**Background**

Restaurants want a machine that carries dishes from the kitchen pass to the table, so that waiters can stay with the guests. It should also be an attraction. We need a free-standing food delivery robot in the shape of a waitress, with a lit face, a voice and a tray. Guests or staff lift the dishes off. We expect to build 200 a year.

**Goals**

- Carry 10 kg, also when it is all set at the tray's front.
- Give the dishes a flat area of at least 350 x 240 mm, 0.95 to 1.2 m above the floor.
- Travel at 0.3 m/s, also round bends of 600 mm radius.
- Run for 5 hours on a charge.
- See a person or chair ahead over its whole width, from 150 mm beyond its foremost edge.
- Let the battery be changed with the upper body and tray in place.

**Constraints**

- Height 1.4 to 1.75 m. Width at most 700 mm, for 800 mm aisles. Empty mass at most 75 kg.
- Indoor floors of stone or wood, with door strips 5 mm high and ramps of 1 in 12.
- The floor carries a closed loop of magnetic tape, 30 to 50 mm wide. Radio tags of 13.56 MHz lie 65 mm to the right of its middle.
- The stop button halts the robot within 100 mm from travelling speed on the level. Without power it holds on the ramp.
- It stays up under a sideways push of 100 N at the shoulder, or a backward push of 85 N at the head.

Our shop cuts, bends, welds and machines metal, forms, prints and machines plastics, paints, and assembles electronics. Outside suppliers offer castings, mouldings, extrusions, rubber, springs, drives and plating.

**Design reasoning**

**What the floor and the guests demand**

Three loads size this robot: a 5 mm door strip, a 1 in 12 ramp, and a guest who leans on a tall figure. My mass budget is 57 kg, but a count of the drawn pieces comes to 64 kg. I use 64 kg for floor loads, 74 kg with a full tray. The ramp then pulls with 74 x 9.81 x 0.083 = 60 N.

**Standing still under a push, driving over a ramp**

Two driven wheels beside the middle steer by their speed difference, with swivel casters before and behind. If all the wheels were rigid, the drive would hang in the air at the foot of a ramp. With caster contacts 162 mm ahead and 188 mm behind, the floor there lies 162 x 188 / 350 / 12 = 7.3 mm below their line. So four rigid casters carry the body, and the drive wheels are sprung, with 10 mm of travel down and 8 mm up.

The casters sit as far out as the hem allows: pivots at 217 mm radius plus 60 mm of swing, inside a shell of 280 mm. Alone they aren't enough. A backward push at the head would tip the robot over its rear casters at 628 N x 0.165 m / 1.505 m = 69 N at most. Ten aluminium skids on a radius of 269 mm therefore hang just over the floor and catch it. Eight clear the floor by 8 mm. The front two clear it by 10 mm, because they reach further ahead of their casters and would touch a ramp first.

**Grip without lifting the casters**

Each gearmotor hangs on a bent 6 mm steel bracket that slides on two upright 16 mm rods. A swinging arm would have fewer parts, but driving and braking would then change the wheel's load. Two springs of 2 N/mm, compressed 27 mm, and about 42 N of carriage weight press each tyre down with 150 N. At full droop 110 N remain.

With a grip of 0.7, the tyres push with 210 N. From rest, the loaded front casters (285 N) need 285 x 18.7 / 32.5 = 164 N to climb the strip, or 6.2 N m a wheel. The ramp with a start at 0.3 m/s2 needs 82 N, or 3.1 N m. A bought 60 W motor gives 0.19 x 50 x 0.86 = 8 N m through its 50:1 gearhead, which is rated at 16 N m. At 60 rpm a 150 mm wheel runs at 0.47 m/s. The outer wheel of a 600 mm bend needs 0.3 x 830 / 600 = 0.42 m/s.

The rods stand 62 mm inside the tyre. A sideways shove of 105 N at the floor, 165 mm below the bushings' middle, loads each bushing with (105 x 0.165 + 150 x 0.062) / 2 = 13 N m. That calls for the long 16 mm size; its rating must be confirmed with the supplier.

**Batteries as a counterweight**

Two sealed 12 V, 20 Ah lead batteries give 480 Wh. At 70 W, five hours use 350 Wh. Lighter cells would take ballast away from the floor, where this tall figure needs it.

They stand 150 mm behind the axle, against the tray. Over the axle, their 12.4 kg would put another 52 N on the front casters, and the strip would need about 195 of the 210 N. Clamped on a steel shelf, they slide in from behind as one pack.

**A skeleton inside the figure**

The shells carry no tray load. An 8 mm steel bottom plate, 20 mm posts and two 4 mm aluminium decks carry an aluminium mast, 50 x 3 mm. The head push bends the mast with 85 x 0.92 = 78 N m at its lower cable port, about 27 MPa of the alloy's 240.

Moving arms would have to hold 100 N x 0.455 m = 45.5 N m for the whole trip, and nothing in the brief needs them to move. So both are fixed. In each, one bent steel tube, 25 x 2 mm, runs from a shoulder bracket to a plate under the tray. Just below the shoulder it carries 50 N x 0.44 m = 22 N m, which is 29 MPa of the steel's 235. The brackets' screws have enough play for the hands to meet the tray's holes.

**Skin for 200 robots a year**

Skirt, torso, head, arms and tray are vacuum-formed ABS, 2.5 to 4 mm thick. Moulding would need steel tools up to 900 mm long for 200 sets a year, and printing would leave many joints to fill. Forming asks for halves that leave the tool in one pull, so the skirt, torso and head split into front and back. Bonded ribs with pins keep the skirt's seam flush. Hands, sensor pods and the face frame have hollows and undercuts, so they are printed in nylon. Metal brackets are laser-cut and bent, which needs no tooling of their own.

**Seeing past the tray**

Four bought ultrasonic sensors with 30 degree beams sit in the skirt 556 mm up, aimed 8 degrees down. Four straight beams would cover the skirt's full width only from about 150 mm ahead of the tray, with nothing in hand, so the outer two turn 15 degrees outward. The last gap, between a middle and an outer beam, closes about 90 mm ahead of the tray. A bar of Hall elements under the plate, 117 mm ahead of the axle, reads the tape. On a 600 mm bend the tape wanders 117 x 117 / 1200 = 11 mm there, well within the 170 mm bar. The tag reader hangs 65 mm to the right.

**Stopping with the power gone**

The stop button opens the drive and brake relays and the drivers' enable lines. A spring-applied brake on each motor gives 0.06 x 50 = 3 N m at the wheel, 80 N for both. That holds the 60 N of the ramp. On the level it stops 74 kg from 0.3 m/s in 42 mm, plus what the brake's delay and the spinning rotors add. A shunt regulator takes up the energy of electrical braking.

**Wires that move and wires that part**

Motor leads hang in loose loops below the middle deck, so the carriages can travel. One trunk climbs inside the mast to the back panel and the face. The back panel, the charging socket in the skirt's back and the battery pack each have their own latching plug, of different sizes. The loudspeaker's lead hangs in a loop, long enough to draw the skirt's back off and reach its plug.

**Built upward, serviced from behind**

The bottom plate takes rods, posts, casters and skids, then the drive carriages, decks and mast. Arms and tray follow, then torso and head. The skirt and battery go on last.

For service, a hatch of four screws opens onto the breaker, the rail's fuses and the skirt's plug. Four more screws free the skirt's back, and two free the battery pack.

**Check against the brief**

- Payload 10 kg: met. With 100 N at the tray's front, the rear casters still carry about 110 N at rest. When the spring brakes close, 80 N x 0.45 m / 0.35 m = 103 N of that goes, so they only just stay down; the front skids would catch a harder stop. The brakes' true torque has to be measured before release.
- Tray: met, 402 x 272 mm flat, 1,058 mm up.
- Tape and tags: met on position. Wander and half a 50 mm tape take 11 + 25 = 36 of the bar's 85 mm a side, and the reader hangs in the tags' line.
- Face and voice: drawn, with a lit board behind the window and a 3 W loudspeaker; its loudness among guests is to be tested.
- Speed and bends: met but for the way down a ramp, 0.42 m/s needed and 0.47 available. Half speed there misses the goal: the buyer must be asked to allow it, or brakes and wheelbase must grow.
- Five hours: to be tested. It takes 73 % of the nominal capacity, but lead batteries give less than that when emptied in five hours, and less again when aged. At about 85 % for that rate and 80 % of it when worn, 326 Wh face the 350, so the batteries must grow, the draw fall, or worn ones be replaced sooner.
- Sight ahead: met on beam geometry for a chair or a standing person, from 90 mm, with echoes from clothing and thin chair legs still to be tested, but missed for a child on the floor. Objects lower than a chair's seat are seen only from further off or not at all. Nothing looks backward, so the controller bars the drives from reversing, which a closed loop never asks for. A child on the floor could be run into, so before release a pressure-sensitive edge along the front of the hem must open the stop button's circuit, with more give than the measured stopping distance. Its depth, its fixing and its clearance at a ramp's foot have to be worked out from that distance. Down a ramp only 20 of the brakes' 80 N are left to stop the robot, so there the controller holds it to half speed, which keeps the stop as short as on the level. Either of two radio tags ahead of the slope sets this, and one past its foot ends it. After switching on, which may be on the slope, the controller also keeps to half speed until it has read a tag.
- Battery change: met, the pack slides out backward after ten screws, all below the torso.
- Height and width: met, 1,549 and 594 mm.
- Mass: met, 64 kg as counted, though over my own budget.
- Door strip: met from rest on dry, level stone, also with the load at the tray's front, which needs 181 of the 210 N. That takes a grip of 0.6, so wooden floors are to be tested. A strip on the ramp needs 224 N with the level floor's caster load, more than the grip. The buyer must say whether any lies there; if so, the front casters need larger wheels.
- Ramp: drive met, 82 N against a grip of 154 even at full droop. The skids clear its foot by about 1 mm before the casters' treads squash; to be tested.
- Stop in 100 mm: to be tested with the brake's delay. Holding on the ramp: met, 80 N against 60.
- Shoulder push: met, 628 x 0.230 / 1.192 = 121 N sideways.
- Head push: to be tested. It is 628 x 0.209 / 1.505 = 87 N at 64 kg, but only 78 N if the robot came out at 57 kg. To hold 85 N even then, the rear skids must stand 20 mm further back.

Stability is the weakest point. A diagonal push at the shoulder tips the empty robot at about 102 N, short of the common test of 20 % of weight, 126 N. The skids already stand at the hem, so skirt, skids and casters must move outward before release, within the 53 mm a side that the width limit leaves. Even all 53 mm lengthen the diagonal lever only from 194 to about 240 mm, which gives 628 x 0.240 / 1.192 = 126 N, so that push has to be tested. The clearance and the drive wheels' travel at the ramp's foot and the sensors' cover then have to be worked out again. The model still has the narrower skirt, skids and casters, and lacks the pressure-sensitive edge. Also, the button that frees the brakes for pushing needs battery power, so they must also get a hand release, which isn't in the model yet.

design.py (build123d, millimetres) builds the pieces and their assembly, and ends with product, the parts list, where each made piece names the folder of its shop programs. Its other words: bodies: what moves as one, the first standing still; joins: how the copies of a body hold; joints: a tree, each at 0 in the pose drawn; stops: copies that meet at the end of a range; couples: gears, screws, belts and cables; rolls: how it runs on the floor; springs: their two ends; cables: drawn only; order: each copy with the way it comes from, and how far; show: about six seconds of the product at work; along: threaded on before the wire is fixed; carries: the load of its use; yearly: how many are made in a year; spec: the ratings, loads, sizes and flows of such a product; drives: what moves each axis; tools: tool points with their payload; unit: two parts of one bought reducer or screw. Part 1 of 4:

FILE: design.py
import math
from bisect import bisect
from functools import cache
from itertools import accumulate

from build123d import *

# The robot faces -y and its own left is +x. A side is +1 (left) or -1 (right); a way is -1 (front) or +1 (back).

SIDES, WAYS = (1, -1), (-1, 1)
CLEAR = {3: 3.4, 4: 4.5, 5: 5.5, 6: 6.6, 8: 9}  # clearance holes
PITCH = {3: 0.5, 4: 0.7, 5: 0.8, 6: 1, 8: 1.25, 12: 1.75}
INSERT_HOLE = {4: (5.6, 10), 5: (6.4, 12), 6: (8, 14)}  # for standard brass heat-set inserts: diameter, depth
GLUE, PARTING = 0.1, 0.09  # bond line; each half of a shell ends this short of the parting plane
PAINT_T = 0.1  # filler and paint on the shells
PAST, TRIM = 7, 22  # a forming tool runs this far past the parting, and past the trimmed ends
LEAD = 0.5  # lead-in chamfer

# ---- Skirt
HEM_Z, HEM_R, HEM_TOP, HEM_BLEND, BELL_Z = 25, 284, 66, 12, 80
WAIST_Z, WAIST_R, COLLAR_Z, SKIRT_WALL = 923, 85, 908, 4
BELL = [(295, 92), (297, 160), (290, 250), (277, 340), (259, 430), (235, 520), (209, 600), (177, 690), (143, 770), (113, 835), (92, 880), (WAIST_R, COLLAR_Z)]  # radius, height
APRON = [(0, 302), (80, 328), (139, 402), (173, 500), (180, 580), (165, 665), (130, 760), (97, 835), (60, 872), (0, 877)]  # half outline: x, z
RELIEF, RELIEF_SLOPE = 2, 0.5  # apron and vest are modelled in relief: its height, and the slope of its edges
SONAR_Z, SONAR_D = 556, 18
# Each sonar sits in a pod that aims it below level: a beam of 30 degrees meets a chair's seat from 0.25 m on, and a bag 200 high from 0.85 m
SONAR_DIP, POD_D, POD_COLLAR, POD_LEDGE, POD_BORE = 8, 23, 29, 4, 19.8
# The middle beams look straight ahead and meet under the tray. With the side beams they cover the skirt's whole width from 90 mm ahead of the tray on.
MIDDLE_POD, SIDE_POD = (16, 0, 7, 23), (46, 15, 10, 30)  # its place round the skirt and its aim, from the front; how far it stands out; its length
PODS = [(SIDE_POD, -1), (MIDDLE_POD, -1), (MIDDLE_POD, 1), (SIDE_POD, 1)]
SPEAKER_Z, GRILLE_D, GRILLE_PITCH, SPEAKER_SCREWS, SPEAKER_STAND = 700, 4, 10, 54, 17
HATCH_Z, HATCH_SIZE, HATCH_R, HATCH_LAP, HATCH_WALL, HATCH_SCREW_RISE = 330, 200, 20, 24, 3, 80
CHARGE_Z, CHARGE_D = 160, 16
BLOCK_ANGLES, COVER_ANGLES, BLOCK_R, BLOCK_W, BLOCK_H, BLOCK_SCREW_R, HEM_SCREW_Z = (208, 332), (28, 152), 240, 40, 60, 253, 50
RIB_DEEP, RIB_T, COVER_RIB_T, SEAM_PIN, SEAM_PIN_AT = 14, 8, 5, (4, 16), (2, 14, 31)  # the pins stand at these points of the bell's flank
SEAM_PIN_HOLE, SEAM_EYE, SEAM_SLOT = 4.1, 4.4, (10, 4.8)  # a pin's seat; in the cover, the middle pin's hole and the other pins' slots
# The skirt's screws stand in wide holes under captive DIN 7349 washers, so that they clamp the shells and don't locate them.
FLOAT_HOLE, WASHER = {4: 7, 5: 8.5}, {4: (12, 4.3, 1.6), 5: (15, 5.3, 2)}
RING_Z, RING_D, RING_BORE, RING_H, RING_EDGE, RING_PCD, RING_ANGLES = 903, 161.8, 120, 37, 1, 140, (-10, 70, 110, 190)
STEADY_D, STEADY_T, STEADY_W, STEADY_DROP = 158, 5, 100, 32  # the waist plate and its flange
BRIDGE_X, BRIDGE_Y, BRIDGE_Z, BRIDGE_H = 36, -53, 880, 18  # the screws that hold the skirt's front at its collar
WAIST_SCREW_Z, COLLAR_SCREW_Z, WAIST_SCREW_ANGLES = 932, 914, (135, 225)

# ---- Torso: height, half width, depth in front, depth behind, fullness
TORSO = [(900, 85, 85, 85, 2), (948, 85, 85, 85, 2), (988, 101, 89, 90, 2.2), (1026, 119, 96, 97, 2.4), (1065, 133, 105, 100, 2.6), (1100, 139, 110, 101, 2.8),
         (1150, 144, 103, 100, 3), (1190, 148, 88, 93, 3.2), (1218, 151, 71, 77, 3.2), (1234, 146, 62, 65, 3), (1245, 122, 56, 58, 2.6), (1256, 88, 52, 52, 2.2),
         (1269, 62, 48, 49, 2), (1290, 50, 47, 47, 2), (1345, 49, 47, 47, 2)]
TORSO_WALL, NECK_TOP, SEAM = 3, 1321.5, 0.5
VEST = [(84, 1238), (56, 1205), (36, 1150), (28, 1095), (33, 1020), (44, 968), (54, 956), (66, 966), (90, 1010), (115, 1065), (126, 1130), (131, 1190), (123, 1222), (104, 1235)]  # x, z
NOTCH_Z, NOTCH_DEEP, NOTCH_R = (1164, 1212), 19, 4  # where the arm cores pass
BACK_FLAT, FLAT_WALL = 86, 2.7  # the flat between the shoulder blades
SCREEN_Z, SCREEN_CUT, SCREEN_CUT_R, SCREEN_SCREWS = 1110, (158, 94), 5, (172, 50)  # 7-inch panel
BUTTON_Z, BUTTON_X, STOP_D, POWER_D = 1026, 36, 22, 19  # standard panel holes
RELEASE_Z = 1000  # the brake release, in the power button's size
CHEST_X, CHEST_Z, CHEST_SPACER = 68, 1178, 110  # the screws that hold the torso
TIE_Z, TIE_SCREWS, TIE_KNOT = 1289, (-5, 5), 73
TIE_WING = [(6, 8, 7, -60), (14, 10, 10, -60), (28, 17, 14, -58), (42, 22, 13, -56), (52, 23, 10, -54), (59, 20, 4, -53)]  # x, half height, half depth, y

# ---- Head
HEAD_Z, HEAD_R, HEAD_WALL, HEAD_CUT = 1430, 118.5, 2.5, 108
CHEEK_X, CHEEK_RISE, EAR_R, EAR_X = 64, 1.5, 38, 123  # raised side panels and ear pods
LENS_SPIGOT, LENS_RIM, LENS_CROWN, LENS_POCKET, LAMP_D = 6, 2, 5, 4, 30
LENS_EYE_D, LENS_EYE_DEEP, LENS_RING, LENS_STEP = 44, 3, 3, 1.5  # the sunk middle of each ear and the ring round it
FACE_W, FACE_H, FACE_R, FACE_DROP, FACE_RIM, WINDOW_WALL = 154, 136, 46, 6, 2, 2  # the shell's opening, and the dark rim between it and the window
FACE_LAP, FACE_LEDGE, FACE_PLAY, FRAME_T = 10, 6, 0.2, 4  # the face frame's bonds to shell and window, its play in each, and its wall
FIN_PLAY, FIN_SHOULDER, FIN_PROUD, FIN_LEAD = 0.4, 1.5, 0.5, 0.4  # each side of a fin in its slot
EYE_X, EYE_Z, EYE_W, EYE_RISE, SMILE_Z, SMILE_W, SMILE_DIP, STROKE = 35, 3, 40, 16, -43, 32, 9, 9
PAD_R, PAD_ANGLES, PAD_D, PAD_SLOT, HEAD_POST_D, HEAD_POST_TAP = 102, (0, 150, 210), 13, 6, 10, 12
FACE_BOARD, FACE_SCREWS, FACE_SPACER, BOARD_T, GUIDE_GAP, GUIDE_T = (120, 100), (100, 70), 45, 1.6, 4, 2
FACE_SOCKETS = {"supply": (0, -30), "left ear": (32, -30), "right ear": (-32, -30)}  # on the back of the face board

# ---- Arms: each lies in a plane through its shoulder
SHOULDER_X, SHOULDER_Z, ARM_TOE, ARM_LEAN = 183, 1192, 10, 2
UPPER_ARM, UPPER_ANGLE, FOREARM, FOREARM_ANGLE = 322, 14, 285, 30
ARM_WALL, ARMPIT_X, ARMPIT_LEAN, ARMPIT_LONG = 2.5, 150, 6, 135
# along the arm from the shoulder; half widths in front and behind; depths outward and inward; fullness
ARM = [(-40, 8, 8, 7, 13, 2.1), (-38, 15, 15, 13, 24, 2.2), (-33, 23, 23, 20, 36, 2.3), (-20, 33, 33, 29, 51, 2.5), (0, 39, 39, 34, 58, 2.6), (35, 40, 40, 35, 53, 2.5),
       (75, 38, 38, 36, 40, 2.2), (120, 36, 36, 35, 34, 2), (180, 35, 35, 35, 35, 2), (215, 35, 35, 35, 35, 2), (257, 38, 36, 35, 35, 2), (302, 42, 45, 36, 36, 2),
       (349, 39, 37, 36, 36, 2), (385, 35, 35, 35, 35, 2), (415, 35, 35, 35, 35, 2), (490, 29, 29, 32, 32, 2), (562, 23, 23, 28, 28, 2), (600, 23, 23, 28, 28, 2)]
CORE_D, CORE_WALL, CORE_BEND, CORE_PILOT, CORE_PALM = 25, 2, 50, 4, 52
COLLAR_AT, COLLAR_D, COLLAR_T = (198, 400), 64, 10
FLANGE_X, FLANGE_D, FLANGE_T, FLANGE_PCD, DOWEL_D, DOWEL_HOLE = 92, 60, 6, 44, 5, 4.98
PALM = [(30, 10, 31, 21), (58, 16, 38, 19), (84, 18, 42, 17), (104, 23, 42, 12)]  # from the wrist: forward, up, half width, half height
FINGERS = [(30, 152), (10, 162), (-10, 157), (-30, 142)]  # across, and how far each reaches
THUMB, FINGER_TIP, HAND_WALL = ((38, 18, 14), (92, 56)), 8, 2  # its root and tip; radius of the tips
HAND_PLATE, HAND_PLATE_W, HAND_PLATE_T, TRAY_SCREWS = (-70, 116), 44, 4, (-55, 102)
TRAY_W, TRAY_R, TRAY_Z, TRAY_H, TRAY_WALL, TRAY_RIM, TRAY_SINK = 450, 60, 1054, 16, 4, 12, 9
TRAY_D, TRAY_Y = 320, -355

# ---- Chassis
# Four unsprung swivel casters carry the body, as far out as lets them swing inside the hem; the sprung drive wheels take 300 N for grip.
# The front and rear pairs carry 135 and 195 N empty, 285 and 140 N loaded. None lifts under 2.1 m/s2 of starting, 1.45 of loaded braking, or 39 N at the shoulder.
CASTER_AT, CASTER_H, CASTER_D, CASTER_W, CASTER_TRAIL, CASTER_SCREWS = [(115, -184), (140, 166)], 100, 75, 24, 22, (48, 48)
# Ten skids stand just inside the hem, and back it against kicks. They clear a door strip and the foot of a 1 in 12 slope, and land when a push tilts the robot.
SKID_R, SKID_D, SKID_EDGE, SKID_TAP, SKID_LUG, SKID_SINK, DOOR_STRIP = 269, 16, 1, 20, 12, 13.5, 5
SKID_ANGLES, SKID_GAP, FRONT_SKID_ANGLES, FRONT_SKID_GAP = (45, 70, 110, 170), 8, (15,), 10  # to each side from the front; height over the floor
PLATE_D, PLATE_Z, PLATE_T = 540, CASTER_H, 8
POST_X, POST_Y, POST_D, LOWER_POST, UPPER_POST, STUD, POST_TAP, POST_FLATS = 150, 110, 20, 220, 160, 20, 18, (17, 20, 40)
STUD_RELIEF = (6.2, 2.5)  # behind each M8 stud: diameter, width
DECK_D, DECK_T = 430, 4
FLOOR, BLOCK_Z = PLATE_Z + PLATE_T, PLATE_Z - BLOCK_H
MIDDLE = FLOOR + LOWER_POST + DECK_T  # the decks' top faces
TOP = MIDDLE + UPPER_POST + DECK_T
# The batteries stand behind the axle, where they balance the tray. They are clamped, wired and covered on the bench, and slide in from the back as one pack.
BATTERY, BATTERY_X, BATTERY_Y, POLE = (181, 77, 167), 38.55, 150, (76, 26)  # 12 V 20 Ah case; its poles from the middle
MAT, MAT_R, MAT_T, MAT_SQUEEZE = (177, 64), 4, 12, 4  # sponge rubber; 500 N from each tie rod squeezes it by a third
SHELF_W, SHELF_T, SHELF_LIP, SHELF_PLAY, SHELF_SCREW = 208, 3, 25, 4, (92, 72)
STRAP, STRAP_T, TIE_ROD_X, TIE_ROD = (192, 70), 5, 86, BATTERY[2] + MAT_T - MAT_SQUEEZE
LIP_PAD, LIP_PAD_T, ROD_SLEEVE = (146, 9), 3, (18, 12, TIE_ROD)  # sponge strips and hoses take up the cases' scatter
LINK_FUSE, LINK_FUSE_Y, LINK_FUSE_SCREWS, PACK_SOCKET_Y = (56, 18, 18), -24, (70, 0), 50  # on the holder, from its middle
GUIDE_Y, GUIDE_Z, GUIDE_BAR, GUIDE_SCREW_X, ANGLE_T, ANGLE_LEGS, ANGLE_SCREW = -108, 27, (170, 17, 16), 75, 2, (26, 83), (50, 17)
READER_AT, READER, READER_DROP, READER_SCREWS = (-65, 85), (44, 60, 16), 65, (0, 50)  # its tags lie between the guide strip and the casters' track
GLAND, SMALL_GLAND, GLAND_PLAY, GLAND_H, GLAND_NUT_H = (25, 30, 18, 11), (16, 21, 10, 15), 0.4, 20, 5  # M25 and M16 x 1.5: thread, flats, bore, length of thread
GUIDE_HOLE, READER_HOLE, MOTOR_HOLE, DECK_HOLE = (104, GUIDE_Y - GUIDE_BAR[1] / 2), (-126, 70), (36, -22), (105, 100)
MAST_D, MAST_WALL, MAST_TOP, MAST_PORTS, MAST_PORT_D, MAST_PORT_BORE = 50, 3, 1126, (585, 985), 24, 18
FOOT_D, FOOT_T, FOOT_PCD, CAP, CAP_SCREWS, CAP_BORE = 126, 8, 100, (86, 64), (66, 24), 16
YOKE_T, YOKE_W, YOKE_LONG, YOKE_FOOT_X, YOKE_SCREWS, YOKE_SCREW_X = 6, 64, 160, 44, (16, 36), 62
YOKE_Z = MAST_TOP + FOOT_T + YOKE_T  # the shoulder plate's top
NECK_T, NECK_Y, NECK_W, NECK_FOOT, NECK_WINDOW = 5, -32, 50, 26, (24, 30, -32)
NECK_RIB_X, NECK_RIB, NECK_TAB, NECK_TAB_AT = 17.5, [(50, 5), (44, 190), (12, 365)], 20, (45, 305)  # a rib's depth at heights over the bracket's foot; its tabs

# ---- Wheel drives, measured outward from the middle plane
# Each gearmotor carries its wheel on its own shaft and slides on two upright rods, so that neither driving nor braking changes the wheel's load.
# The two bushings take the tyre's load and grip as tilting moments, which sets their size.
# Rubber tyres grip dry stone with 0.7 of that load, 210 N in all, which is the motors' rated torque. Loaded, the front casters need 165 N to climb a door strip from rest.
WHEEL_D, WHEEL_W, TRACK, AXLE_D, KEY, KEY_LONG = 150, 40, 460, 15, 5, 25
AXLE_Z, RATIO, GEAR_SIZE, GEAR_OFFSET, GEAR_PCD, GEAR_PILOT, GEAR_LONG = WHEEL_D / 2, 50, 80, 13, 94, 34, 45  # 80 mm parallel-shaft gearhead
GEAR_FACE, SHOULDER_D, HUB_X, HUB_END, AXLE_TAP = 196, 19, 204, 239, 16
MOTOR_D, MOTOR_LONG, MOTOR_FLANGE, BRAKE_D, BRAKE_LONG, ENCODER_LONG = 64, 35, 6, 44, 18, 12
MOUNT_T, MOUNT_R, MOUNT_W, MOUNT_HEEL, MOUNT_DROP, MOUNT_KNEE, MOUNT_RISE, MOUNT_REACH = 6, 6, 168, 88, 30, 84, 119, 48  # the motor bracket, from the axle
ROD_X, ROD_Y, ROD_D, ROD_TAP = 168, 62, 16, 18
BUSH_D, BUSH_LONG, BUSH_FLANGE, BUSH_PCD, BUSH_SINK = 28, 70, (37, 48, 6), 38, (7.5, 4.1)  # linear ball bushing LMK16L; its flange across flats, across corners, and thick
SPRING_D, SPRING_WIRE, SPRING_COILS, SPRING_FREE = 28, 2.5, 12, 155
DROOP_BUFFER, BUMP_BUFFER, BUFFER_BORE, SPRING_GUIDE = (28, 12), (20, 10), 15.6, (20, 16.2, 110)  # diameter, length; the guide's diameter, bore and length
SEAT_Z, SPRING_TOP = AXLE_Z + MOUNT_RISE + BUSH_FLANGE[2], MIDDLE - DECK_T
SPRING_FITTED = SPRING_TOP - SEAT_Z
WELLS = [(60, 45), (190, 79)]  # the plate's cut-outs for gearmotor and wheel, open to the rim: x where each begins, half length

# ---- Electrics
DRIVER_AT, DRIVER, DRIVER_SCREWS = (120, -30), (64, 100, 30), (40, 110)
CONVERTER_AT, CONVERTER, CONVERTER_SCREWS = (45, -135), (58, 50, 22), 62
SHUNT_AT = (-45, 41)  # the shunt regulator has a converter's case
RESISTOR_AT, RESISTOR, RESISTOR_SCREWS, RESISTOR_TAG = (50, 52), (27.3, 14.2, 14.8), (18.3, 19.8), 24  # 25 W aluminium case
RAIL_Y, RAIL_LONG, RAIL_SCREW_X = 125, 266, 126  # 35 x 7.5 top-hat rail, EN 60715
ON_RAIL = {"Brake relay": (-111, 18), "Charge fuse": (-92, 18), "Main fuse": (-73, 18), "Circuit breaker": (-54, 18), "Inrush limiter": (-35, 18), "Logic fuse": (-16, 18),
           "Plus block": (9, 30), "Drive relay": (43, 36), "Minus block": (87, 50)}  # place, width
MAIN_Y, MAIN_BOARD, MAIN_SCREWS, MAIN_PROPS, MAIN_LIFT = 124, (160, 100), (150, 90), (0, 62), 10
MODULE_X, MODULE, MODULE_SCREWS = 140, (44, 60, 16), 70
# latching connectors of the battery pack, the skirt's back and the back panel: width, height and length of each socket
PACK_SOCKET, COVER_SOCKET, PANEL_SOCKET, PLUG_LONG, PLUG_TONGUE = (36, 16, 40), (24, 12, 24), (28, 12, 24), 20, 10
COVER_SOCKET_Y, PANEL_SOCKET_X, PANEL_SOCKET_Z = 210, 24, 1085  # their mouths
# sockets of the main board: x, y, JST series, pins. Only those with the same voltage on the same pins take the same plug.
SOCKETS = {"sonar 1": (-60, -43, "PH", 4), "sonar 2": (-44, -43, "PH", 4), "sonar 3": (44, -43, "PH", 4), "sonar 4": (60, -43, "PH", 4),
           "screen": (-24, -43, "XH", 4), "reader": (-33, 43, "XH", 4), "guide": (33, 43, "XH", 4), "right drive": (-13, 43, "XH", 6), "left drive": (13, 43, "XH", 6),
           "face": (6, -43, "XH", 2), "stop": (20, -43, "XH", 3), "supply": (-63, 43, "VH", 2), "sense": (-49, 43, "VH", 3), "relay": (48, 43, "PH", 2),
           "voice": (-68, 0, "PH", 3), "radio": (68, 0, "PH", 3)}


def sin(degrees):
    return math.sin(math.radians(degrees))


def cos(degrees):
    return math.cos(math.radians(degrees))


def slab(x0, x1, y0, y1, z0, z1):
    """A block between two x, two y and two z."""
    return Solid.make_box(abs(x1 - x0), abs(y1 - y0), abs(z1 - z0), Plane((min(x0, x1), min(y0, y1), min(z0, z1))))


def rod(plane, d, start, end):
    """A round bar along a plane's normal."""
    return Solid.make_cylinder(d / 2, end - start, plane.offset(start))


def grid(size, centre=(0, 0)):
    """The corners of a rectangle of holes."""
    return sorted({(centre[0] + i * size[0] / 2, centre[1] + j * size[1] / 2) for i in (-1, 1) for j in (-1, 1)})


def circle_of(pcd, count, start=45):
    """Holes on a pitch circle."""
    return [(pcd / 2 * cos(start + k * 360 / count), pcd / 2 * sin(start + k * 360 / count)) for k in range(count)]


def turned(outline):
    """A solid of revolution about z from its half section (radius, z)."""
    with BuildPart() as part:
        with BuildSketch(Plane.XZ):
            Polygon(*outline, align=None)
        revolve(axis=Axis.Z)
    return part.part


def sleeve(outer, bore, long, lead=0):
    """A plain ring on z = 0."""
    with BuildPart() as part:
        with BuildSketch():
            Circle(outer / 2)
            Circle(bore / 2, mode=Mode.SUBTRACT)
        extrude(amount=long)
        if lead:
            chamfer(part.edges().filter_by(GeomType.CIRCLE), lead)
    return part.part


def drilled(plane, d, deep):
    """A drilled hole with its point, going in against a plane's normal."""
    return plane * turned([(0, 0), (0, -deep - 0.3 * d), (d / 2, -deep), (d / 2, 0)])


def core(d):
    """The drill for a coarse metric thread."""
    return round(d - PITCH[d] + 0.01, 1)


def tapped(plane, d, deep):
    """A blind tapped hole, drilled three pitches deeper than its thread."""
    return drilled(plane, core(d), deep + 3 * PITCH[d]) + rod(plane, d, -deep, 0)


def bend_radius(t):
    """The inside radius of a bend in sheet t thick."""
    return t if t < 5 else 1.25 * t


def folded(line, t):
    """The section of a bent sheet from its middle line."""
    with BuildSketch() as section:
        with BuildLine():
            FilletPolyline(*line, radius=bend_radius(t) + t / 2)
        trace(line_width=t)
    return section.sketch


# ---------------------------------------------------------------- sculpted skins
def even(rows, count):
    """Rows at even steps, on curves that pass through the given ones and never overshoot them."""
    steps = [math.hypot(b[0] - a[0], max(abs(v - u) for u, v in zip(a[1:], b[1:]))) for a, b in zip(rows, rows[1:])]
    rates = [[(v - u) / h for u, v in zip(a, b)] for a, b, h in zip(rows, rows[1:], steps)]
    slopes = [rates[0], *([2 * p * q / (p + q) if p * q > 0 else 0 for p, q in zip(a, b)] for a, b in zip(rates, rates[1:])), rates[-1]]
    out = []
    for i in range(count):
        s, k = i * sum(steps) / (count - 1), 0
        while k < len(steps) - 1 and s > steps[k]:
            s, k = s - steps[k], k + 1
        t, h = s / steps[k], steps[k]
        out.append([(1 + 2 * t) * (1 - t) ** 2 * a + t * (1 - t) ** 2 * h * p + t * t * (3 - 2 * t) * b + t * t * (t - 1) * h * q for a, b, p, q in zip(rows[k], rows[k + 1], slopes[k], slopes[k + 1])])
    return out


def arch(centre, across, up, half, depth, n, draft=2, count=24):
    """Half a section as evenly spaced points. n: 2 an ellipse, 3 full. Its feet run on past the parting, with draft."""
    foot = lambda way: centre + across * way * (half + PAST * sin(draft)) - up * PAST
    turns = [(cos(a), abs(sin(a))) for a in range(0, 181, 2)]
    curve = [(c / (r := (abs(c) ** n + s ** n) ** (1 / n)), s / r) for c, s in turns]
    fine = [foot(1), *(centre + across * c * (half - depth * s * sin(draft)) + up * s * depth for c, s in curve), foot(-1)]
    run = [0, *accumulate((b - a).length for a, b in zip(fine, fine[1:]))]
    spots = [(bisect(run, s := run[-1] * k / count) - 1, s) for k in range(1, count)]
    return [fine[0], *(fine[i] + (fine[i + 1] - fine[i]) * ((s - run[i]) / (run[i + 1] - run[i])) for i, s in spots), fine[-1]]


def skin(arches, inset=0):
    """A solid lofted through arches, with its skin moved inward by inset."""
    wires, last = [], len(arches) - 1
    tangent = lambda a, p, b: sum((v.normalized() for v in (p - a, b - p) if v.length), Vector())
    for i, row in enumerate(arches):
        centre, moved = (row[0] + row[-1]) / 2, []
        for j, p in enumerate(row):
            normal = tangent(arches[max(i - 1, 0)][j], p, arches[min(i + 1, last)][j]).cross(tangent(row[max(j - 1, 0)], p, row[min(j + 1, len(row) - 1)])).normalized()
            moved.append(p - normal * inset * math.copysign(1, normal.dot(p - centre)))
        if i in (0, last):  # the two ends stay flat
            square = (row[0] - centre).cross(row[len(row) // 2] - centre).normalized()
            heights = [(p - centre).dot(square) for p in moved]
            moved = [p - square * (h - sum(heights) / len(heights)) for p, h in zip(moved, heights)]
        wires.append(Wire([Edge.make_spline(moved, parameters=list(range(len(moved)))), Edge.make_line(moved[-1], moved[0])]))
    return Solid.make_loft(wires)


def raised(body, outline, inset, count=40):
    """A raised field on the front of body(inset): what stands inside the outline (x, z), with a sloping edge."""
    loop, base = Edge.make_spline([(x, 0, z) for x, z in outline], periodic=True), body(0)
    spots = [min(base.find_intersection_points(Axis(loop @ (k / count), (0, -1, 0))), key=lambda hit: hit[0].Y) for k in range(count)]
    middle, foot, crest = sum((p for p, _ in spots), Vector()) / count, [], []
    for k, (p, normal) in enumerate(spots):
        out = (spots[(k + 1) % count][0] - spots[k - 1][0]).cross(normal).normalized()
        out *= math.copysign(1, out.dot(p - middle))
        at = p - normal * inset - out * inset * RELIEF_SLOPE / 2
        foot.append(at + out / RELIEF_SLOPE - normal)
        crest.append(at - (out / RELIEF_SLOPE - normal) * (RELIEF + 1))
    rings = [[(p.X, 20, p.Z) for p in foot], foot, crest, [(p.X, -400, p.Z) for p in crest]]
    rims = [Edge.make_spline(ring, periodic=True, parameters=list(range(count + 1))) for ring in rings]
    fence = Solid(Shell([Face(Wire(rims[0])), *(Face.make_surface_from_curves(a, b) for a, b in zip(rims, rims[1:])), Face(Wire(rims[-1]))]))
    return body(inset - RELIEF) & fence


# ---------------------------------------------------------------- skirt
def bell_flank(inset):
    """Points (radius, z) up the bell, closer toward the waist, moved inward by inset."""
    curve = Edge.make_spline(BELL, tangents=[(0.06, 1), (0, 1)])
    return [(p.X - inset * t.Y, p.Y + inset * t.X) for p, t in ((curve @ s, curve % s) for s in (1 - (1 - k / 40) ** 1.5 for k in range(41)))]


def hem_line(inset):
    """From the axis round the recessed hem band and its ledge to the foot of the bell."""
    ledge = inset * math.tan(math.atan2(BELL[0][0] - HEM_R, BELL_Z - HEM_TOP) / 2)
    with BuildLine() as line:
        Line((0, HEM_Z - TRIM), (HEM_R - inset, HEM_Z - TRIM))
        FilletPolyline((HEM_R - inset, HEM_Z - TRIM), (HEM_R - inset, HEM_TOP + ledge), (BELL[0][0] - inset, BELL_Z + ledge), bell_flank(inset)[0], radius=[HEM_BLEND + inset, HEM_BLEND - inset])
    return line.edges()


@cache
def bell(inset):
    """The skirt as a solid: hem band, bell and waist collar."""
    flank = bell_flank(inset)
    with BuildPart() as hem:
        with BuildSketch(Plane.XZ):
            with BuildLine():
                add(hem_line(inset))
                Polyline(flank[0], (0, flank[0][1]), (0, HEM_Z - TRIM))
            make_face()
        revolve(axis=Axis.Z)
    return Solid.make_loft([Wire.make_circle(r, Plane.XY.offset(z)) for r, z in flank]) + [hem.part, rod(Plane.XY, 2 * flank[-1][0], flank[-1][1], WAIST_Z + TRIM)]


@cache
def skirt_body(way, inset):
    """The front or back half of the skirt as a solid, the front with its raised apron."""
    outline = [*APRON, *((-x, z) for x, z in APRON[-2:0:-1])]
    whole = bell(inset) + raised(bell, outline, inset) if way < 0 else bell(inset)
    return whole & slab(-400, 400, 0, way * 400, 0, 1000)


@cache
def on_bell(angle, z):
    """The tangent plane of the skirt, at an angle from the front toward +x; its normal points out and its y up."""
    point, normal = min(bell(0).find_intersection_points(Axis((0, 0, z), (0, -1, 0))), key=lambda hit: hit[0].Y)
    return Plane(Rot(0, 0, angle) * Plane(point, (1, 0, 0), normal).location)


def pod_seat(pod, side):
    """The mouth of a pod. Its normal is the beam's axis, and its y lies the way that the skirt's face leans from it."""
    angle, aim, stand, _ = pod
    wall, beam = on_bell(side * angle, SONAR_Z), Vector(0, -cos(SONAR_DIP), -sin(SONAR_DIP)).rotate(Axis.Z, side * aim)
    return Plane(wall.offset(RELIEF).origin + beam * stand, wall.z_dir.cross(beam), beam)


def sonar_seats():
    return [pod_seat(pod, side) for pod, side in PODS]


def hatch_seats():
    """The four places of the hatch's screws."""
    rows = [(z, -on_bell(0, z).origin.Y) for z in (HATCH_Z - HATCH_SCREW_RISE, HATCH_Z + HATCH_SCREW_RISE)]
    return [on_bell(180 + side * math.degrees(math.asin((HATCH_SIZE + HATCH_LAP) / 2 / radius)), z) for z, radius in rows for side in SIDES]


def grille():
    """Nineteen sound holes in a hexagon."""
    return [on_bell(180, SPEAKER_Z).shift_origin(on_bell(180, SPEAKER_Z).from_local_coords((GRILLE_PITCH * (i + j / 2), GRILLE_PITCH * j * sin(60))))
            for i in range(-2, 3) for j in range(-2, 3) if abs(i + j) < 3]


def skirt_half(way):
    return (skirt_body(way, 0) & slab(-400, 400, way * PARTING, way * 400, HEM_Z, WAIST_Z)) - skirt_body(way, SKIRT_WALL)


def make_skirt_front():  # it comes off forward after two screws in the bottom plate and two in the waist plate, all reached from the open back
    shell, holes = skirt_half(-1), [rod(seat, POD_D, -SIDE_POD[-1], 5) for seat in sonar_seats()]
    with BuildPart() as part:
        add(shell)
        add(holes, mode=Mode.SUBTRACT)
    return part.part


def sonar_pod(pod):  # bonded from inside by its slanted collar, which clocks it; the sonar's barbs catch behind the ledge at its mouth
    wall, long = on_bell(pod[0], SONAR_Z).offset(RELIEF - SKIRT_WALL - GLUE), pod[-1]
    radius = wall.origin.Y / wall.z_dir.Y  # the collar's face is part of the ball that fits the bell at this height
    centre = pod_seat(pod, 1).to_local_coords(wall.offset(-radius).origin)
    with BuildPart() as part:
        with BuildSketch():
            Circle(POD_COLLAR / 2)
        extrude(amount=-long)
        with Locations(centre):
            Sphere(radius, mode=Mode.INTERSECT)
        with BuildSketch():
            Circle(POD_D / 2 - GLUE)
        extrude(amount=-long)
        Hole(SONAR_D / 2 + GLUE)
        with BuildSketch(Plane.XY.offset(-POD_LEDGE)):
            Circle(POD_BORE / 2)
        extrude(amount=-long, mode=Mode.SUBTRACT)
    return part.part


def make_sonar_pod():
    return sonar_pod(MIDDLE_POD)


def make_side_sonar_pod():
    return sonar_pod(SIDE_POD)


def hem_seats(angles=COVER_ANGLES):
    """Where a screw draws the skirt's back to each cover block."""
    return [Plane(Rot(0, 0, angle) * Plane((HEM_R - SKIRT_WALL - GLUE, 0, HEM_SCREW_Z), (0, 1, 0), (1, 0, 0)).location) for angle in angles]


def make_skirt_back():  # the service cover: it comes off backward after two screws in the hem band and two in the collar
    shell = skirt_half(1)
    holes = [*(rod(at, GRILLE_D, -10, 5) for at in grille()), *(rod(at, INSERT_HOLE[4][0], -10, 5) for at in hatch_seats()), rod(on_bell(180, CHARGE_Z), CHARGE_D, -10, 5),
             *(rod(at, FLOAT_HOLE[5], -5, 10) for at in hem_seats()), *(rod(at, FLOAT_HOLE[4], -5, 10) for at in waist_seats(COLLAR_SCREW_Z))]
    with BuildPart() as part:
        add(shell)
        with BuildSketch(Plane.XZ), Locations((0, HATCH_Z)):
            RectangleRounded(HATCH_SIZE, HATCH_SIZE, HATCH_R)
        extrude(amount=-400, mode=Mode.SUBTRACT)
        add(holes, mode=Mode.SUBTRACT)
    return part.part


def make_hatch():  # in front of the breaker and the fuses
    half = HATCH_SIZE / 2 + HATCH_LAP
    shell = (bell(-HATCH_WALL - GLUE) & slab(-half, half, 0, 400, HATCH_Z - half, HATCH_Z + half)) - bell(-GLUE)
    holes = [rod(at, CLEAR[4], -5, 10) for at in hatch_seats()]
    with BuildPart() as part:
        add(shell)
        add(holes, mode=Mode.SUBTRACT)
    return part.part


def make_skirt_block():  # bonded inside the hem band and screwed under the bottom plate
    hole = drilled(Plane((BLOCK_SCREW_R, 0, BLOCK_H)), *INSERT_HOLE[6])
    with BuildPart() as part:
        with BuildSketch():
            Circle(HEM_R - SKIRT_WALL - GLUE)
            with Locations((BLOCK_R, 0)):
                Rectangle(100, BLOCK_W, align=(Align.MIN, Align.CENTER), mode=Mode.INTERSECT)
        extrude(amount=BLOCK_H)
        add(hole, mode=Mode.SUBTRACT)
    return part.part


def make_cover_block():  # stays on the bottom plate when the skirt's back comes off
    block, hole = make_skirt_block(), Pos(0, 0, -BLOCK_Z) * drilled(*hem_seats([0]), *INSERT_HOLE[5])
    with BuildPart() as part:
        add(block)
        add(hole, mode=Mode.SUBTRACT)
    return part.part


def seam_pins():
    return [bell_flank(SKIRT_WALL + GLUE + RIB_DEEP / 2)[k] for k in SEAM_PIN_AT]


def rib_outline():
    """A rib along the skirt's seam. Its foot follows the hem band and stands on the bench with the hem while the bond cures, which sets its height."""
    outer, inner = (bell_flank(SKIRT_WALL + GLUE + deep)[:-6] for deep in (0, RIB_DEEP))
    toe = HEM_R - SKIRT_WALL - GLUE - RIB_DEEP
    hem = hem_line(SKIRT_WALL + GLUE)
    with BuildSketch() as sketch:
        with BuildLine():
            add(hem)
            for points in (outer, inner):  # each edge is a chain of arcs
                for k in range(0, len(points) - 2, 2):
                    ThreePointArc(points[k:k + 3])
            Polyline(inner[0], (toe, HEM_TOP), (toe, HEM_Z - 1), (0, HEM_Z - TRIM))
            Line(outer[-1], inner[-1])
        make_face()
        Rectangle(2 * HEM_R, 2 * HEM_Z, mode=Mode.SUBTRACT)
    return sketch.sketch


def make_seam_rib():  # one is bonded along each edge of the skirt's front, and carries three pins in jig-drilled holes
    return pierced(rib_outline(), RIB_T, (SEAM_PIN_HOLE, seam_pins()))


def make_cover_rib():  # one is bonded along each edge of the skirt's back. The middle pin locates it; the others lie in slots and only keep the seam flush
    outline, line = rib_outline(), [Vector(p) for p in bell_flank(SKIRT_WALL + GLUE + RIB_DEEP / 2)]
    with BuildPart() as part:
        with BuildSketch():
            add(outline)
            with Locations(line[SEAM_PIN_AT[1]]):
                Circle(SEAM_EYE / 2, mode=Mode.SUBTRACT)
            for k in SEAM_PIN_AT[::2]:
                with Locations(line[k]):
                    SlotOverall(*SEAM_SLOT, rotation=(line[k + 1] - line[k - 1]).get_angle(Vector(1, 0)), mode=Mode.SUBTRACT)
        extrude(amount=COVER_RIB_T, dir=(0, 0, 1))
    return part.part


def speaker_seat():
    """The face that the loudspeaker is screwed to; its normal points into the skirt."""
    wall = on_bell(180, SPEAKER_Z)
    return Plane(wall.offset(-SPEAKER_STAND).origin, wall.x_dir, -wall.z_dir)


def make_speaker_ring():
    room = speaker_seat().to_local_coords(bell(SKIRT_WALL + GLUE))
    with BuildPart() as part:
        with BuildSketch():
            RectangleRounded(66, 66, 6)
            Circle(27, mode=Mode.SUBTRACT)
        extrude(amount=-SPEAKER_STAND)
        add(room, mode=Mode.INTERSECT)
        with Locations(*grid((SPEAKER_SCREWS, SPEAKER_SCREWS))):
            Hole(1.15, SPEAKER_STAND)
    return part.part


def waist_seats(*heights):
    """Where two screws draw the back of the torso, or of the skirt, to the waist ring."""
    return [Plane(Rot(0, 0, angle) * Plane((0, -RING_D / 2, z), (1, 0, 0), (0, -1, 0)).location) for z in heights for angle in WAIST_SCREW_ANGLES]


RING_SCREWS, BRIDGE_PAIR = [(RING_PCD / 2 * cos(a), RING_PCD / 2 * sin(a)) for a in RING_ANGLES], grid((2 * BRIDGE_X, 0))


def make_waist_ring():  # screwed on the waist plate; it is the pilot of the skirt's collar and of the torso
    holes = [Pos(0, 0, -RING_Z) * drilled(at, *INSERT_HOLE[4]) for at in waist_seats(WAIST_SCREW_Z, COLLAR_SCREW_Z)]
    with BuildPart() as part:
        with BuildSketch():
            Circle(RING_D / 2)
            Circle(RING_BORE / 2, mode=Mode.SUBTRACT)
        extrude(amount=RING_H)
        chamfer(part.edges().filter_by(GeomType.CIRCLE), RING_EDGE)
        with Locations(*RING_SCREWS):
            Hole(CLEAR[5] / 2)
        add(holes, mode=Mode.SUBTRACT)
    return part.part


STEADY_BEND = BRIDGE_Y + STEADY_T + bend_radius(STEADY_T)  # where the waist plate's bend begins
STEADY_LINE = [(STEADY_BEND + 1, STEADY_T / 2), (BRIDGE_Y + STEADY_T / 2, STEADY_T / 2), (BRIDGE_Y + STEADY_T / 2, STEADY_T - STEADY_DROP)]
STEADY_HOLES = grid((2 * BRIDGE_X, 0), (0, BRIDGE_Z - RING_Z + STEADY_T))


def waist_table():
    """The level part of the waist plate, cut back beside its flange."""
    with BuildSketch() as sketch:
        Circle(STEADY_D / 2)
        with Locations((0, STEADY_BEND + STEADY_T)):
            Rectangle(STEADY_D + 2, STEADY_D, align=(Align.CENTER, Align.MIN), mode=Mode.INTERSECT)
        with Locations((0, STEADY_BEND)):
            Rectangle(STEADY_W, 2 * STEADY_T, align=(Align.CENTER, Align.MIN))
        Circle(MAST_D / 2 + 0.2, mode=Mode.SUBTRACT)
    return sketch.sketch


def make_waist_plate():  # welded on the mast, in the jig that sets its foot and cap
    flange, table = folded(STEADY_LINE, STEADY_T), waist_table()
    with BuildPart() as part:
        with BuildSketch(Plane.YZ):
            add(flange)
        extrude(amount=STEADY_W / 2, both=True)
        with BuildSketch(Plane.XZ), Locations(*STEADY_HOLES):
            Circle(FLOAT_HOLE[5] / 2)
        extrude(amount=STEADY_D, mode=Mode.SUBTRACT)
        with BuildSketch():
            add(table)
            with Locations(*RING_SCREWS):
                Circle(2.5, mode=Mode.SUBTRACT)
        extrude(amount=STEADY_T, dir=(0, 0, 1))
    return part.part


def make_collar_bridge():  # bonded under the skirt's collar, in a jig that has the frame's heights; the waist plate's flange is screwed to it
    room = facing(1, 0, BRIDGE_Y, BRIDGE_Z).to_local_coords(bell(SKIRT_WALL + GLUE))
    with BuildPart() as part:
        with BuildSketch():
            SlotCenterToCenter(2 * BRIDGE_X, BRIDGE_H)
        extrude(amount=-WAIST_R)
        add(room, mode=Mode.INTERSECT)
        with Locations(*BRIDGE_PAIR):
            Hole(INSERT_HOLE[5][0] / 2, INSERT_HOLE[5][1])
    return part.part


# ---------------------------------------------------------------- torso
@cache
def torso_skin(way, inset):
    return skin([arch(Vector(0, 0, z), Vector(1, 0, 0), Vector(0, way, 0), half, front if way < 0 else back, n) for z, half, front, back, n in even(TORSO, 44)], inset)


@cache
def torso_body(way, inset):
    """The front half with its raised vest panels, or the back half with its flat, as a solid."""
    if way > 0:
        return torso_skin(way, inset) & slab(-200, 200, -50, BACK_FLAT - min(inset, FLAT_WALL), 800, 1400)
    panel = raised(lambda depth: torso_skin(way, depth), VEST, inset)
    return torso_skin(way, inset) + [panel, panel.mirror(Plane.YZ)]


def torso_half(way):
    with BuildPart() as notches:
        with BuildSketch(Plane.YZ), Locations((0, sum(NOTCH_Z) / 2)):
            RectangleRounded(2 * NOTCH_DEEP, NOTCH_Z[1] - NOTCH_Z[0], NOTCH_R)
        extrude(amount=200, both=True)
    return (torso_body(way, 0) & slab(-200, 200, way * PARTING, way * 200, WAIST_Z + SEAM, NECK_TOP)) - torso_body(way, TORSO_WALL) - notches.part


def facing(way, x, y, z):
    """A plane whose normal points to the front or the back, with its y up."""
    return Plane((x, y, z), (-way, 0, 0), (0, way, 0))


def make_torso_front():
    shell, holes = torso_half(-1), [rod(facing(-1, 0, 0, TIE_Z + up), CLEAR[3], 0, 60) for up in TIE_SCREWS]
    with BuildPart() as part:
        add(shell)
        add(holes, mode=Mode.SUBTRACT)
    return part.part


BACK_HOLES = [(BUTTON_X, BUTTON_Z, STOP_D), (-BUTTON_X, BUTTON_Z, POWER_D), (0, RELEASE_Z, POWER_D), *((side * CHEST_X, CHEST_Z, CLEAR[5]) for side in SIDES),
              *((x, z, CLEAR[3]) for x, z in grid(SCREEN_SCREWS, (0, SCREEN_Z)))]


def make_torso_back():
    shell, holes = torso_half(1), [rod(at, CLEAR[4], -5, 10) for at in waist_seats(WAIST_SCREW_Z)]
    with BuildPart() as part:
        add(shell)
        with BuildSketch(Plane.XZ.offset(-BACK_FLAT)):
            with Locations((0, SCREEN_Z)):
                RectangleRounded(*SCREEN_CUT, SCREEN_CUT_R)
            for x, z, d in BACK_HOLES:
                with Locations((x, z)):
                    Circle(d / 2)
        extrude(amount=10, mode=Mode.SUBTRACT)
        add(holes, mode=Mode.SUBTRACT)
    return part.part


def make_chest_bridge():  # bonded behind the vest, in a jig that sets the waist's seam; the frame is screwed to it
    room = facing(1, 0, NECK_Y, CHEST_Z).to_local_coords(torso_skin(-1, TORSO_WALL + GLUE - RELIEF))
    with BuildPart() as part:
        with BuildSketch(), GridLocations(2 * CHEST_X, 0, 2, 1):
            Circle(10)
        extrude(amount=-80)
        add(room, mode=Mode.INTERSECT)
        with BuildSketch():
            Rectangle(2 * CHEST_X, 5)
        extrude(amount=-16)
        with GridLocations(2 * CHEST_X, 0, 2, 1):
            Hole(INSERT_HOLE[5][0] / 2, INSERT_HOLE[5][1])
    return part.part


def make_bow_tie():
    neck = torso_skin(-1, -GLUE).moved(Pos(0, 0, -TIE_Z))
    pilots = [rod(facing(-1, 0, 0, up), 2.3, 0, TIE_KNOT - 12) for up in TIE_SCREWS]
    with BuildPart() as part:
        for x, high, deep, y in TIE_WING:
            with BuildSketch(Plane.YZ.offset(x)), Locations((y, 0)):
                Ellipse(deep, high)
        loft()
        mirror(about=Plane.YZ)
        with BuildSketch(Plane.XZ.offset(TIE_KNOT)):  # the knot
            RectangleRounded(22, 24, 7)
        extrude(amount=-33)
        fillet(part.faces().filter_by(Plane.XZ).sort_by(Axis.Y)[0].edges(), 4)
        add([neck, *pilots], mode=Mode.SUBTRACT)
    return part.part


# ---------------------------------------------------------------- head
def head_profile(inset, past=0):
    """Half the head's section about the ear axis x: crown, raised side panels and ear pods."""
    crown, cheek, ear = HEAD_R - inset, HEAD_R + CHEEK_RISE - inset, EAR_R - inset
    step = math.degrees(math.asin(CHEEK_X / HEAD_R)) + inset / 5
    on = lambda radius, a: (radius * sin(a), radius * cos(a))
    with BuildSketch() as profile:
        with BuildLine():
            ThreePointArc(on(crown, -step), (0, crown), on(crown, step))
            for side in SIDES:
                Line(on(crown, side * step), on(cheek, side * (step + 1.5)))
                panel = ThreePointArc(on(cheek, side * (step + 1.5)), on(cheek, side * 45), on(cheek, side * 66))
                blend = TangentArc(panel @ 1, (side * (EAR_X - 2), ear), tangent=panel % 1)
                Polyline(blend @ 1, (side * (EAR_X + past), ear), (side * (EAR_X + past), 0), (0, 0))
        make_face()
    return profile.sketch.face()


def head_body(inset, past=0):
    return Solid.revolve(head_profile(inset, past), 360, Axis.X).rotate(Axis.X, 90)


def head_half(way):
    return (head_body(0) - head_body(HEAD_WALL, TRIM)) & slab(-200, 200, way * PARTING, way * 200, -HEAD_CUT, 200)


def make_head_front():
    shell = head_half(-1)
    with BuildPart() as part:
        add(shell)
        with BuildSketch(Plane.XZ), Locations((0, -FACE_DROP)):
            RectangleRounded(FACE_W, FACE_H, FACE_R)
        extrude(amount=200, mode=Mode.SUBTRACT)
    return part.part


def make_head_back():
    shell = head_half(1)
    with BuildPart() as part:
        add(shell)
        with BuildSketch(Plane.XZ):
            Circle(CLEAR[4] / 2)
        extrude(amount=-200, mode=Mode.SUBTRACT)
    return part.part


HEAD_ROOM, WINDOW_SEAT = HEAD_R - HEAD_WALL - GLUE, HEAD_R - WINDOW_WALL - GLUE  # radii behind the shell and behind the window
# the middle lines of two eyes and a smile, each through three points, as seen from the front
STROKES = [*([(x - EYE_W / 2, EYE_Z), (x, EYE_Z + EYE_RISE), (x + EYE_W / 2, EYE_Z)] for x in (-EYE_X, EYE_X)), [(-SMILE_W / 2, SMILE_Z), (0, SMILE_Z - SMILE_DIP), (SMILE_W / 2, SMILE_Z)]]


def strokes(width):
    with BuildSketch() as sketch:
        for points in STROKES:
            SlotArc(Edge.make_three_point_arc(*points), width)
    return sketch.sketch


def face_outline(inset):
    """The opening for the face, moved inward by inset."""
    with BuildSketch() as sketch, Locations((0, -FACE_DROP)):
        RectangleRounded(FACE_W - 2 * inset, FACE_H - 2 * inset, FACE_R - inset)
    return sketch.sketch


def domed(outline, radius, back=-NECK_Y):
    """An outline carried forward from back to a ball about the head's centre."""
    with BuildPart() as part:
        with BuildSketch(Plane.XY.offset(back)):
            add(outline)
        extrude(amount=radius, dir=(0, 0, 1))
        Sphere(radius, rotation=(0, 90, 0), mode=Mode.INTERSECT)
    return part.part


def make_face_window():  # flush with the crown; its z points forward
    pane, slots = domed(face_outline(FACE_RIM), HEAD_R), strokes(STROKE)
    with BuildPart() as part:
        add(pane)
        Sphere(HEAD_R - WINDOW_WALL, rotation=(0, 90, 0), mode=Mode.SUBTRACT)
        extrude(slots, amount=2 * HEAD_R, dir=(0, 0, 1), mode=Mode.SUBTRACT)
    return part.part


def make_face_frame():
    """Its rim stands in the shell's opening and takes the window in a rebate. Its flange follows crown and cheeks and is bonded all round; its three pads are screwed to the neck bracket."""
    room, rim = head_body(HEAD_WALL + GLUE).rotate(Axis.X, 180), domed(face_outline(FACE_PLAY), HEAD_R)
    flange, seat, opening = (face_outline(inset) for inset in (-FACE_LAP, FACE_RIM - FACE_PLAY, FACE_RIM + FACE_LEDGE))
    with BuildPart() as hollow:
        Sphere(HEAD_ROOM - FRAME_T, rotation=(0, 90, 0))
        with Locations(*PADS):
            Cylinder(PAD_D / 2, 2 * HEAD_R, mode=Mode.SUBTRACT)
    with BuildPart() as rebate:
        extrude(seat, amount=HEAD_R + 1)
        Sphere(WINDOW_SEAT, rotation=(0, 90, 0), mode=Mode.SUBTRACT)
    with BuildPart() as part:
        with BuildSketch(Plane.XY.offset(-NECK_Y)):
            add(flange)
            for x, y in PADS:  # a strap to each pad
                SlotCenterPoint((0.75 * x, 0.75 * y), (x, y), PAD_D + 2 * FRAME_T)
        extrude(amount=HEAD_R)
        add(room, mode=Mode.INTERSECT)
        add(rim)
        extrude(opening, amount=HEAD_R + 1, mode=Mode.SUBTRACT)
        add([hollow.part, rebate.part], mode=Mode.SUBTRACT)
        with BuildSketch(Plane.XY.offset(-NECK_Y)), Locations(*PADS):
            Circle(INSERT_HOLE[4][0] / 2)
        extrude(amount=INSERT_HOLE[4][1], mode=Mode.SUBTRACT)
    return part.part


FACE_BOARD_AT = FACE_SPACER - NECK_Y  # the board's back, forward of the head's centre


def make_light_guide():  # a diffuser whose three fins carry the light of eyes and smile through the window. Their shoulders are bonded to it and seal its slots; it stands clear of the board
    back = FACE_BOARD_AT + BOARD_T + GUIDE_GAP
    fins, tips = domed(strokes(STROKE + 2 * FIN_SHOULDER), WINDOW_SEAT, back), domed(strokes(STROKE - 2 * FIN_PLAY), HEAD_R + FIN_PROUD, back)
    with BuildPart() as part:
        with BuildSketch(Plane.XY.offset(back)), Locations((0, -FACE_DROP)):
            RectangleRounded(*FACE_BOARD, 20)
            offset(amount=2 * FIN_SHOULDER)
        extrude(amount=GUIDE_T)
        add([fins, tips])
        chamfer(part.edges().filter_by(lambda edge: (edge @ 0.5).length > HEAD_R), FIN_LEAD)
    return part.part


def make_face_board():
    with BuildPart() as part:
        with BuildSketch(), Locations((0, -FACE_DROP)):
            RectangleRounded(*FACE_BOARD, 20)
            with GridLocations(*FACE_SCREWS, 2, 2):
                Circle(1.6, mode=Mode.SUBTRACT)
        extrude(amount=BOARD_T)
    return part.part


LENS_BORE = 2 * (EAR_R - HEAD_WALL - GLUE)


def make_ear_lens():
    with BuildPart() as part:
        with BuildSketch(Plane.XZ):
            with BuildLine():
                Polyline((0, LENS_CROWN), (0, LENS_POCKET - LENS_SPIGOT), (LAMP_D / 2 + 1, LENS_POCKET - LENS_SPIGOT), (LAMP_D / 2 + 1, -LENS_SPIGOT), (LENS_BORE / 2 - LEAD, -LENS_SPIGOT), (LENS_BORE / 2, LEAD - LENS_SPIGOT),
                         (LENS_BORE / 2, 0), (EAR_R, 0), (EAR_R, LENS_RIM), (EAR_R - LENS_RING, LENS_RIM), (EAR_R - LENS_RING, LENS_RIM + LENS_STEP))
                TangentArc((0, LENS_CROWN), (EAR_R - LENS_RING, LENS_RIM + LENS_STEP), tangent=(1, 0))
            make_face()
        revolve(axis=Axis.Z)
        with Locations((0, 0, LENS_CROWN)):
            Hole(LENS_EYE_D / 2, LENS_EYE_DEEP)
    return part.part


HEAD_POST_LONG = HEAD_ROOM - NECK_Y - NECK_T

def make_head_post():  # the back of the head is screwed to it
    holes = [tapped(Plane((0, 0, z), z_dir=(0, 0, way)), 4, HEAD_POST_TAP) for z, way in ((0, -1), (HEAD_POST_LONG, 1))]
    with BuildPart() as part:
        with BuildSketch():
            Circle(HEAD_POST_D / 2)
        extrude(amount=HEAD_POST_LONG)
        chamfer(part.edges().filter_by(GeomType.CIRCLE), LEAD)
        add(holes, mode=Mode.SUBTRACT)
    return part.part


# ---------------------------------------------------------------- arms, hands and tray
def arm_plane(side):
    """An arm's parting plane at its shoulder: x along the forearm, z toward the robot's right."""
    upright = Plane((0, 0, 0), (0, -1, 0), (-1, 0, 0)).location
    return Pos(side * SHOULDER_X, 0, SHOULDER_Z) * Rot(0, 0, -side * ARM_TOE) * Rot(0, side * ARM_LEAN, 0) * upright * Rot(0, 0, FOREARM_ANGLE)


ELBOW_BEND = 90 - UPPER_ANGLE + FOREARM_ANGLE
UPPER_WAY = Vector(1, 0).rotate(Axis.Z, -ELBOW_BEND)
ELBOW = UPPER_WAY * UPPER_ARM
WRIST = ELBOW + Vector(FOREARM, 0)


def along_arm(s):
    """The point and heading of the arm's centre line, s from the shoulder."""
    straight = UPPER_ARM - CORE_BEND * math.tan(math.radians(ELBOW_BEND / 2))
    swung = min(max(math.degrees((s - straight) / CORE_BEND), 0), ELBOW_BEND)
    heading = UPPER_WAY.rotate(Axis.Z, swung)
    centre = UPPER_WAY * straight + UPPER_WAY.rotate(Axis.Z, 90) * CORE_BEND
    return centre - heading.rotate(Axis.Z, 90) * CORE_BEND + heading * (s - straight - CORE_BEND * math.radians(swung)), heading


@cache
def arm_skin(half, inset):
    """The left arm's outer (-1) or inner (+1) half as a solid."""
    arches = []
    for s, front, back, outward, inward, n in even(ARM, 56):
        at, heading = along_arm(s)
        across = heading.rotate(Axis.Z, 90)
        arches.append(arch(at + across * (front - back) / 2, across, Vector(0, 0, half), (front + back) / 2, inward if half > 0 else outward, n, count=20))
    return skin(arches, inset)


def armpit():
    """The flat where the left arm meets the torso, in the arm's coordinates: x forward, y up, z at the torso."""
    return Plane(arm_plane(1).inverse() * Pos(ARMPIT_X, 0, SHOULDER_Z) * Rot(0, ARMPIT_LEAN, 0) * Plane((0, 0, 0), (0, -1, 0), (-1, 0, 0)).location)


@cache
def arm_half(half):
    shell = (arm_skin(half, 0) & slab(-200, WRIST.X, -400, 100, half * PARTING, half * 100)) - arm_skin(half, ARM_WALL)
    return shell - armpit() * slab(-80, 80, -ARMPIT_LONG, 80, 0, 60) if half > 0 else shell


def handed(shape, side, about):
    """A left-hand shape as it is, or mirrored for the right."""
    with BuildPart() as part:
        add(shape)
        if side < 0:
            mirror(about=about, mode=Mode.REPLACE)
    return part.part


def make_left_arm_outer():
    return handed(arm_half(-1), 1, Plane.XY)


def make_left_arm_inner():
    return handed(arm_half(1), 1, Plane.XY)


def make_right_arm_outer():
    return handed(arm_half(-1), -1, Plane.XY)


def make_right_arm_inner():
    return handed(arm_half(1), -1, Plane.XY)


def hand_plane(side):
    """At the wrist: x forward, z up."""
    return Pos((arm_plane(side) * Pos(WRIST)).position) * Rot(0, 0, -90 - side * ARM_TOE)


def core_corners(side):
    """The corners of an arm core's centre line: yoke, shoulder, elbow, heel and palm."""
    shoulder, elbow, wrist = ((arm_plane(side) * Pos(p)).position for p in (Vector(), ELBOW, WRIST))
    heel = wrist + (wrist - elbow) * ((TRAY_Z - HAND_PLATE_T - CORE_D / 2 - wrist.Z) / (wrist - elbow).Z)
    return [Vector(side * (FLANGE_X - CORE_PILOT), 0, SHOULDER_Z), shoulder, elbow, heel, heel + Plane(hand_plane(side)).x_dir * CORE_PALM]


def rounded_path(corners, radius):
    """Straights and arcs along the corners, as (start, middle, end) of each arc."""
    arcs = []
    for a, p, b in zip(corners, corners[1:], corners[2:]):
        come, go = (p - a).normalized(), (b - p).normalized()
        half = math.radians(come.get_angle(go) / 2)
        arcs.append((p - come * radius * math.tan(half), p + (go - come).normalized() * radius * (1 / math.cos(half) - 1), p + go * radius * math.tan(half)))
    return arcs


def arm_core(side):
    corners = core_corners(side)
    with BuildPart() as part:
        with BuildLine() as path:
            at = corners[0]
            for start, middle, end in rounded_path(corners, CORE_BEND):
                Line(at, start)
                ThreePointArc(start, middle, at := end)
            Line(at, corners[-1])
        with BuildSketch(Plane(corners[0], z_dir=(side, 0, 0))):
            Circle(CORE_D / 2)
            Circle(CORE_D / 2 - CORE_WALL, mode=Mode.SUBTRACT)
        sweep(path=path.wire())
    return part.part


def make_left_arm_core():
    return arm_core(1)


def make_right_arm_core():
    return arm_core(-1)


def make_arm_flange():  # welded on the core, whose end is its pilot; x is up
    with BuildPart() as part:
        with BuildSketch():
            Circle(FLANGE_D / 2)
            Circle(CORE_D / 2 + 0.15, mode=Mode.SUBTRACT)
            with PolarLocations(FLANGE_PCD / 2, 4, 45):
                Circle(3, mode=Mode.SUBTRACT)
            with Locations((FLANGE_PCD / 2, 0)):
                Circle(DOWEL_HOLE / 2, mode=Mode.SUBTRACT)
        extrude(amount=FLANGE_T)
    return part.part


def make_arm_collar():  # bonded between core and shells
    with BuildPart() as part:
        with BuildSketch():
            Circle(COLLAR_D / 2)
            with Locations((COLLAR_D / 2, 0)):
                SlotCenterToCenter(COLLAR_D, CORE_D + 2 * GLUE, mode=Mode.SUBTRACT)
        extrude(amount=COLLAR_T)
    return part.part


def make_hand_plate():  # welded on the core in a jig that holds the flange, and tapped there for the tray's screws
    with BuildPart() as part:
        with BuildSketch():
            with Locations((sum(HAND_PLATE) / 2, 0)):
                RectangleRounded(HAND_PLATE[1] - HAND_PLATE[0], HAND_PLATE_W, 10)
            with Locations(*((x, 0) for x in TRAY_SCREWS)):
                Circle(2, mode=Mode.SUBTRACT)
        extrude(amount=HAND_PLATE_T)
    return part.part


def hand_body(inset, top):
    """Palm, four fingers and thumb as a solid, cut level at top."""
    wrist = Plane(hand_plane(1).inverse() * arm_plane(1) * Plane(WRIST + Vector(SEAM - inset / 2, 0), (0, 0, -1), (1, 0, 0)).location)
    end, level = FINGER_TIP - inset, TRAY_Z - hand_plane(1).position.Z - FINGER_TIP - 0.6
    with BuildPart() as part:
        with BuildSketch(wrist):
            Ellipse(ARM[-1][3] - inset, ARM[-1][1] - inset)
        for x, z, wide, high in PALM:
            with BuildSketch(Plane.YZ.offset(min(x, PALM[-1][0] - inset))), Locations((0, z)):
                Ellipse(wide - inset, high - inset)
        loft()
        for root, tip, thick in [*(((70, 0.8 * y, 20), (reach - FINGER_TIP, y, level), 11) for y, reach in FINGERS), (THUMB[0], (*THUMB[1], level - 0.5), 13)]:
            way = Vector(tip) - Vector(root)
            with BuildSketch(Plane(root, way, way.cross(Vector(0, 0, 1)))):
                with BuildLine():
                    Polyline((way.length + end, 0), (0, 0), (0, thick - inset), (way.length, end))
                    RadiusArc((way.length, end), (way.length + end, 0), end)
                make_face()
            revolve(axis=Axis(root, way))
        split(bisect_by=Plane.XY.offset(top), keep=Keep.BOTTOM)
    return part.part


@cache
def hand():
    """The left hand, hollow and palm up, with a channel for the core and a bed for the hand plate."""
    top = TRAY_Z - GLUE - hand_plane(1).position.Z
    outer, inner = hand_body(0, top), hand_body(HAND_WALL, top - HAND_PLATE_T - HAND_WALL)
    elbow, heel, end = (Plane(hand_plane(1)).to_local_coords(p) for p in core_corners(1)[2:])
    gap = CORE_D / 2 + 0.8
    with BuildPart() as part:
        add(outer)
        add(inner, mode=Mode.SUBTRACT)
        with BuildSketch(Plane.XZ):  # channel
            drop, ease = gap / cos(FOREARM_ANGLE), 7
            Polygon((elbow.X, elbow.Z - drop), (heel.X - ease, heel.Z - drop - ease * math.tan(math.radians(FOREARM_ANGLE))), (heel.X + ease + 4, heel.Z - gap),
                    (end.X + 2, heel.Z - gap), (end.X + 2, 60), (elbow.X, 60), align=None)
        extrude(amount=gap + 0.5, both=True, mode=Mode.SUBTRACT)
        with BuildSketch(Plane.XY.offset(top - HAND_PLATE_T)), Locations((sum(HAND_PLATE) / 2, 0)):  # bed
            RectangleRounded(HAND_PLATE[1] - HAND_PLATE[0] + 1, HAND_PLATE_W + 1, 10)
        extrude(amount=10, mode=Mode.SUBTRACT)
        with Locations((TRAY_SCREWS[1], 0, top)):
            Hole(3, 7)
    return part.part
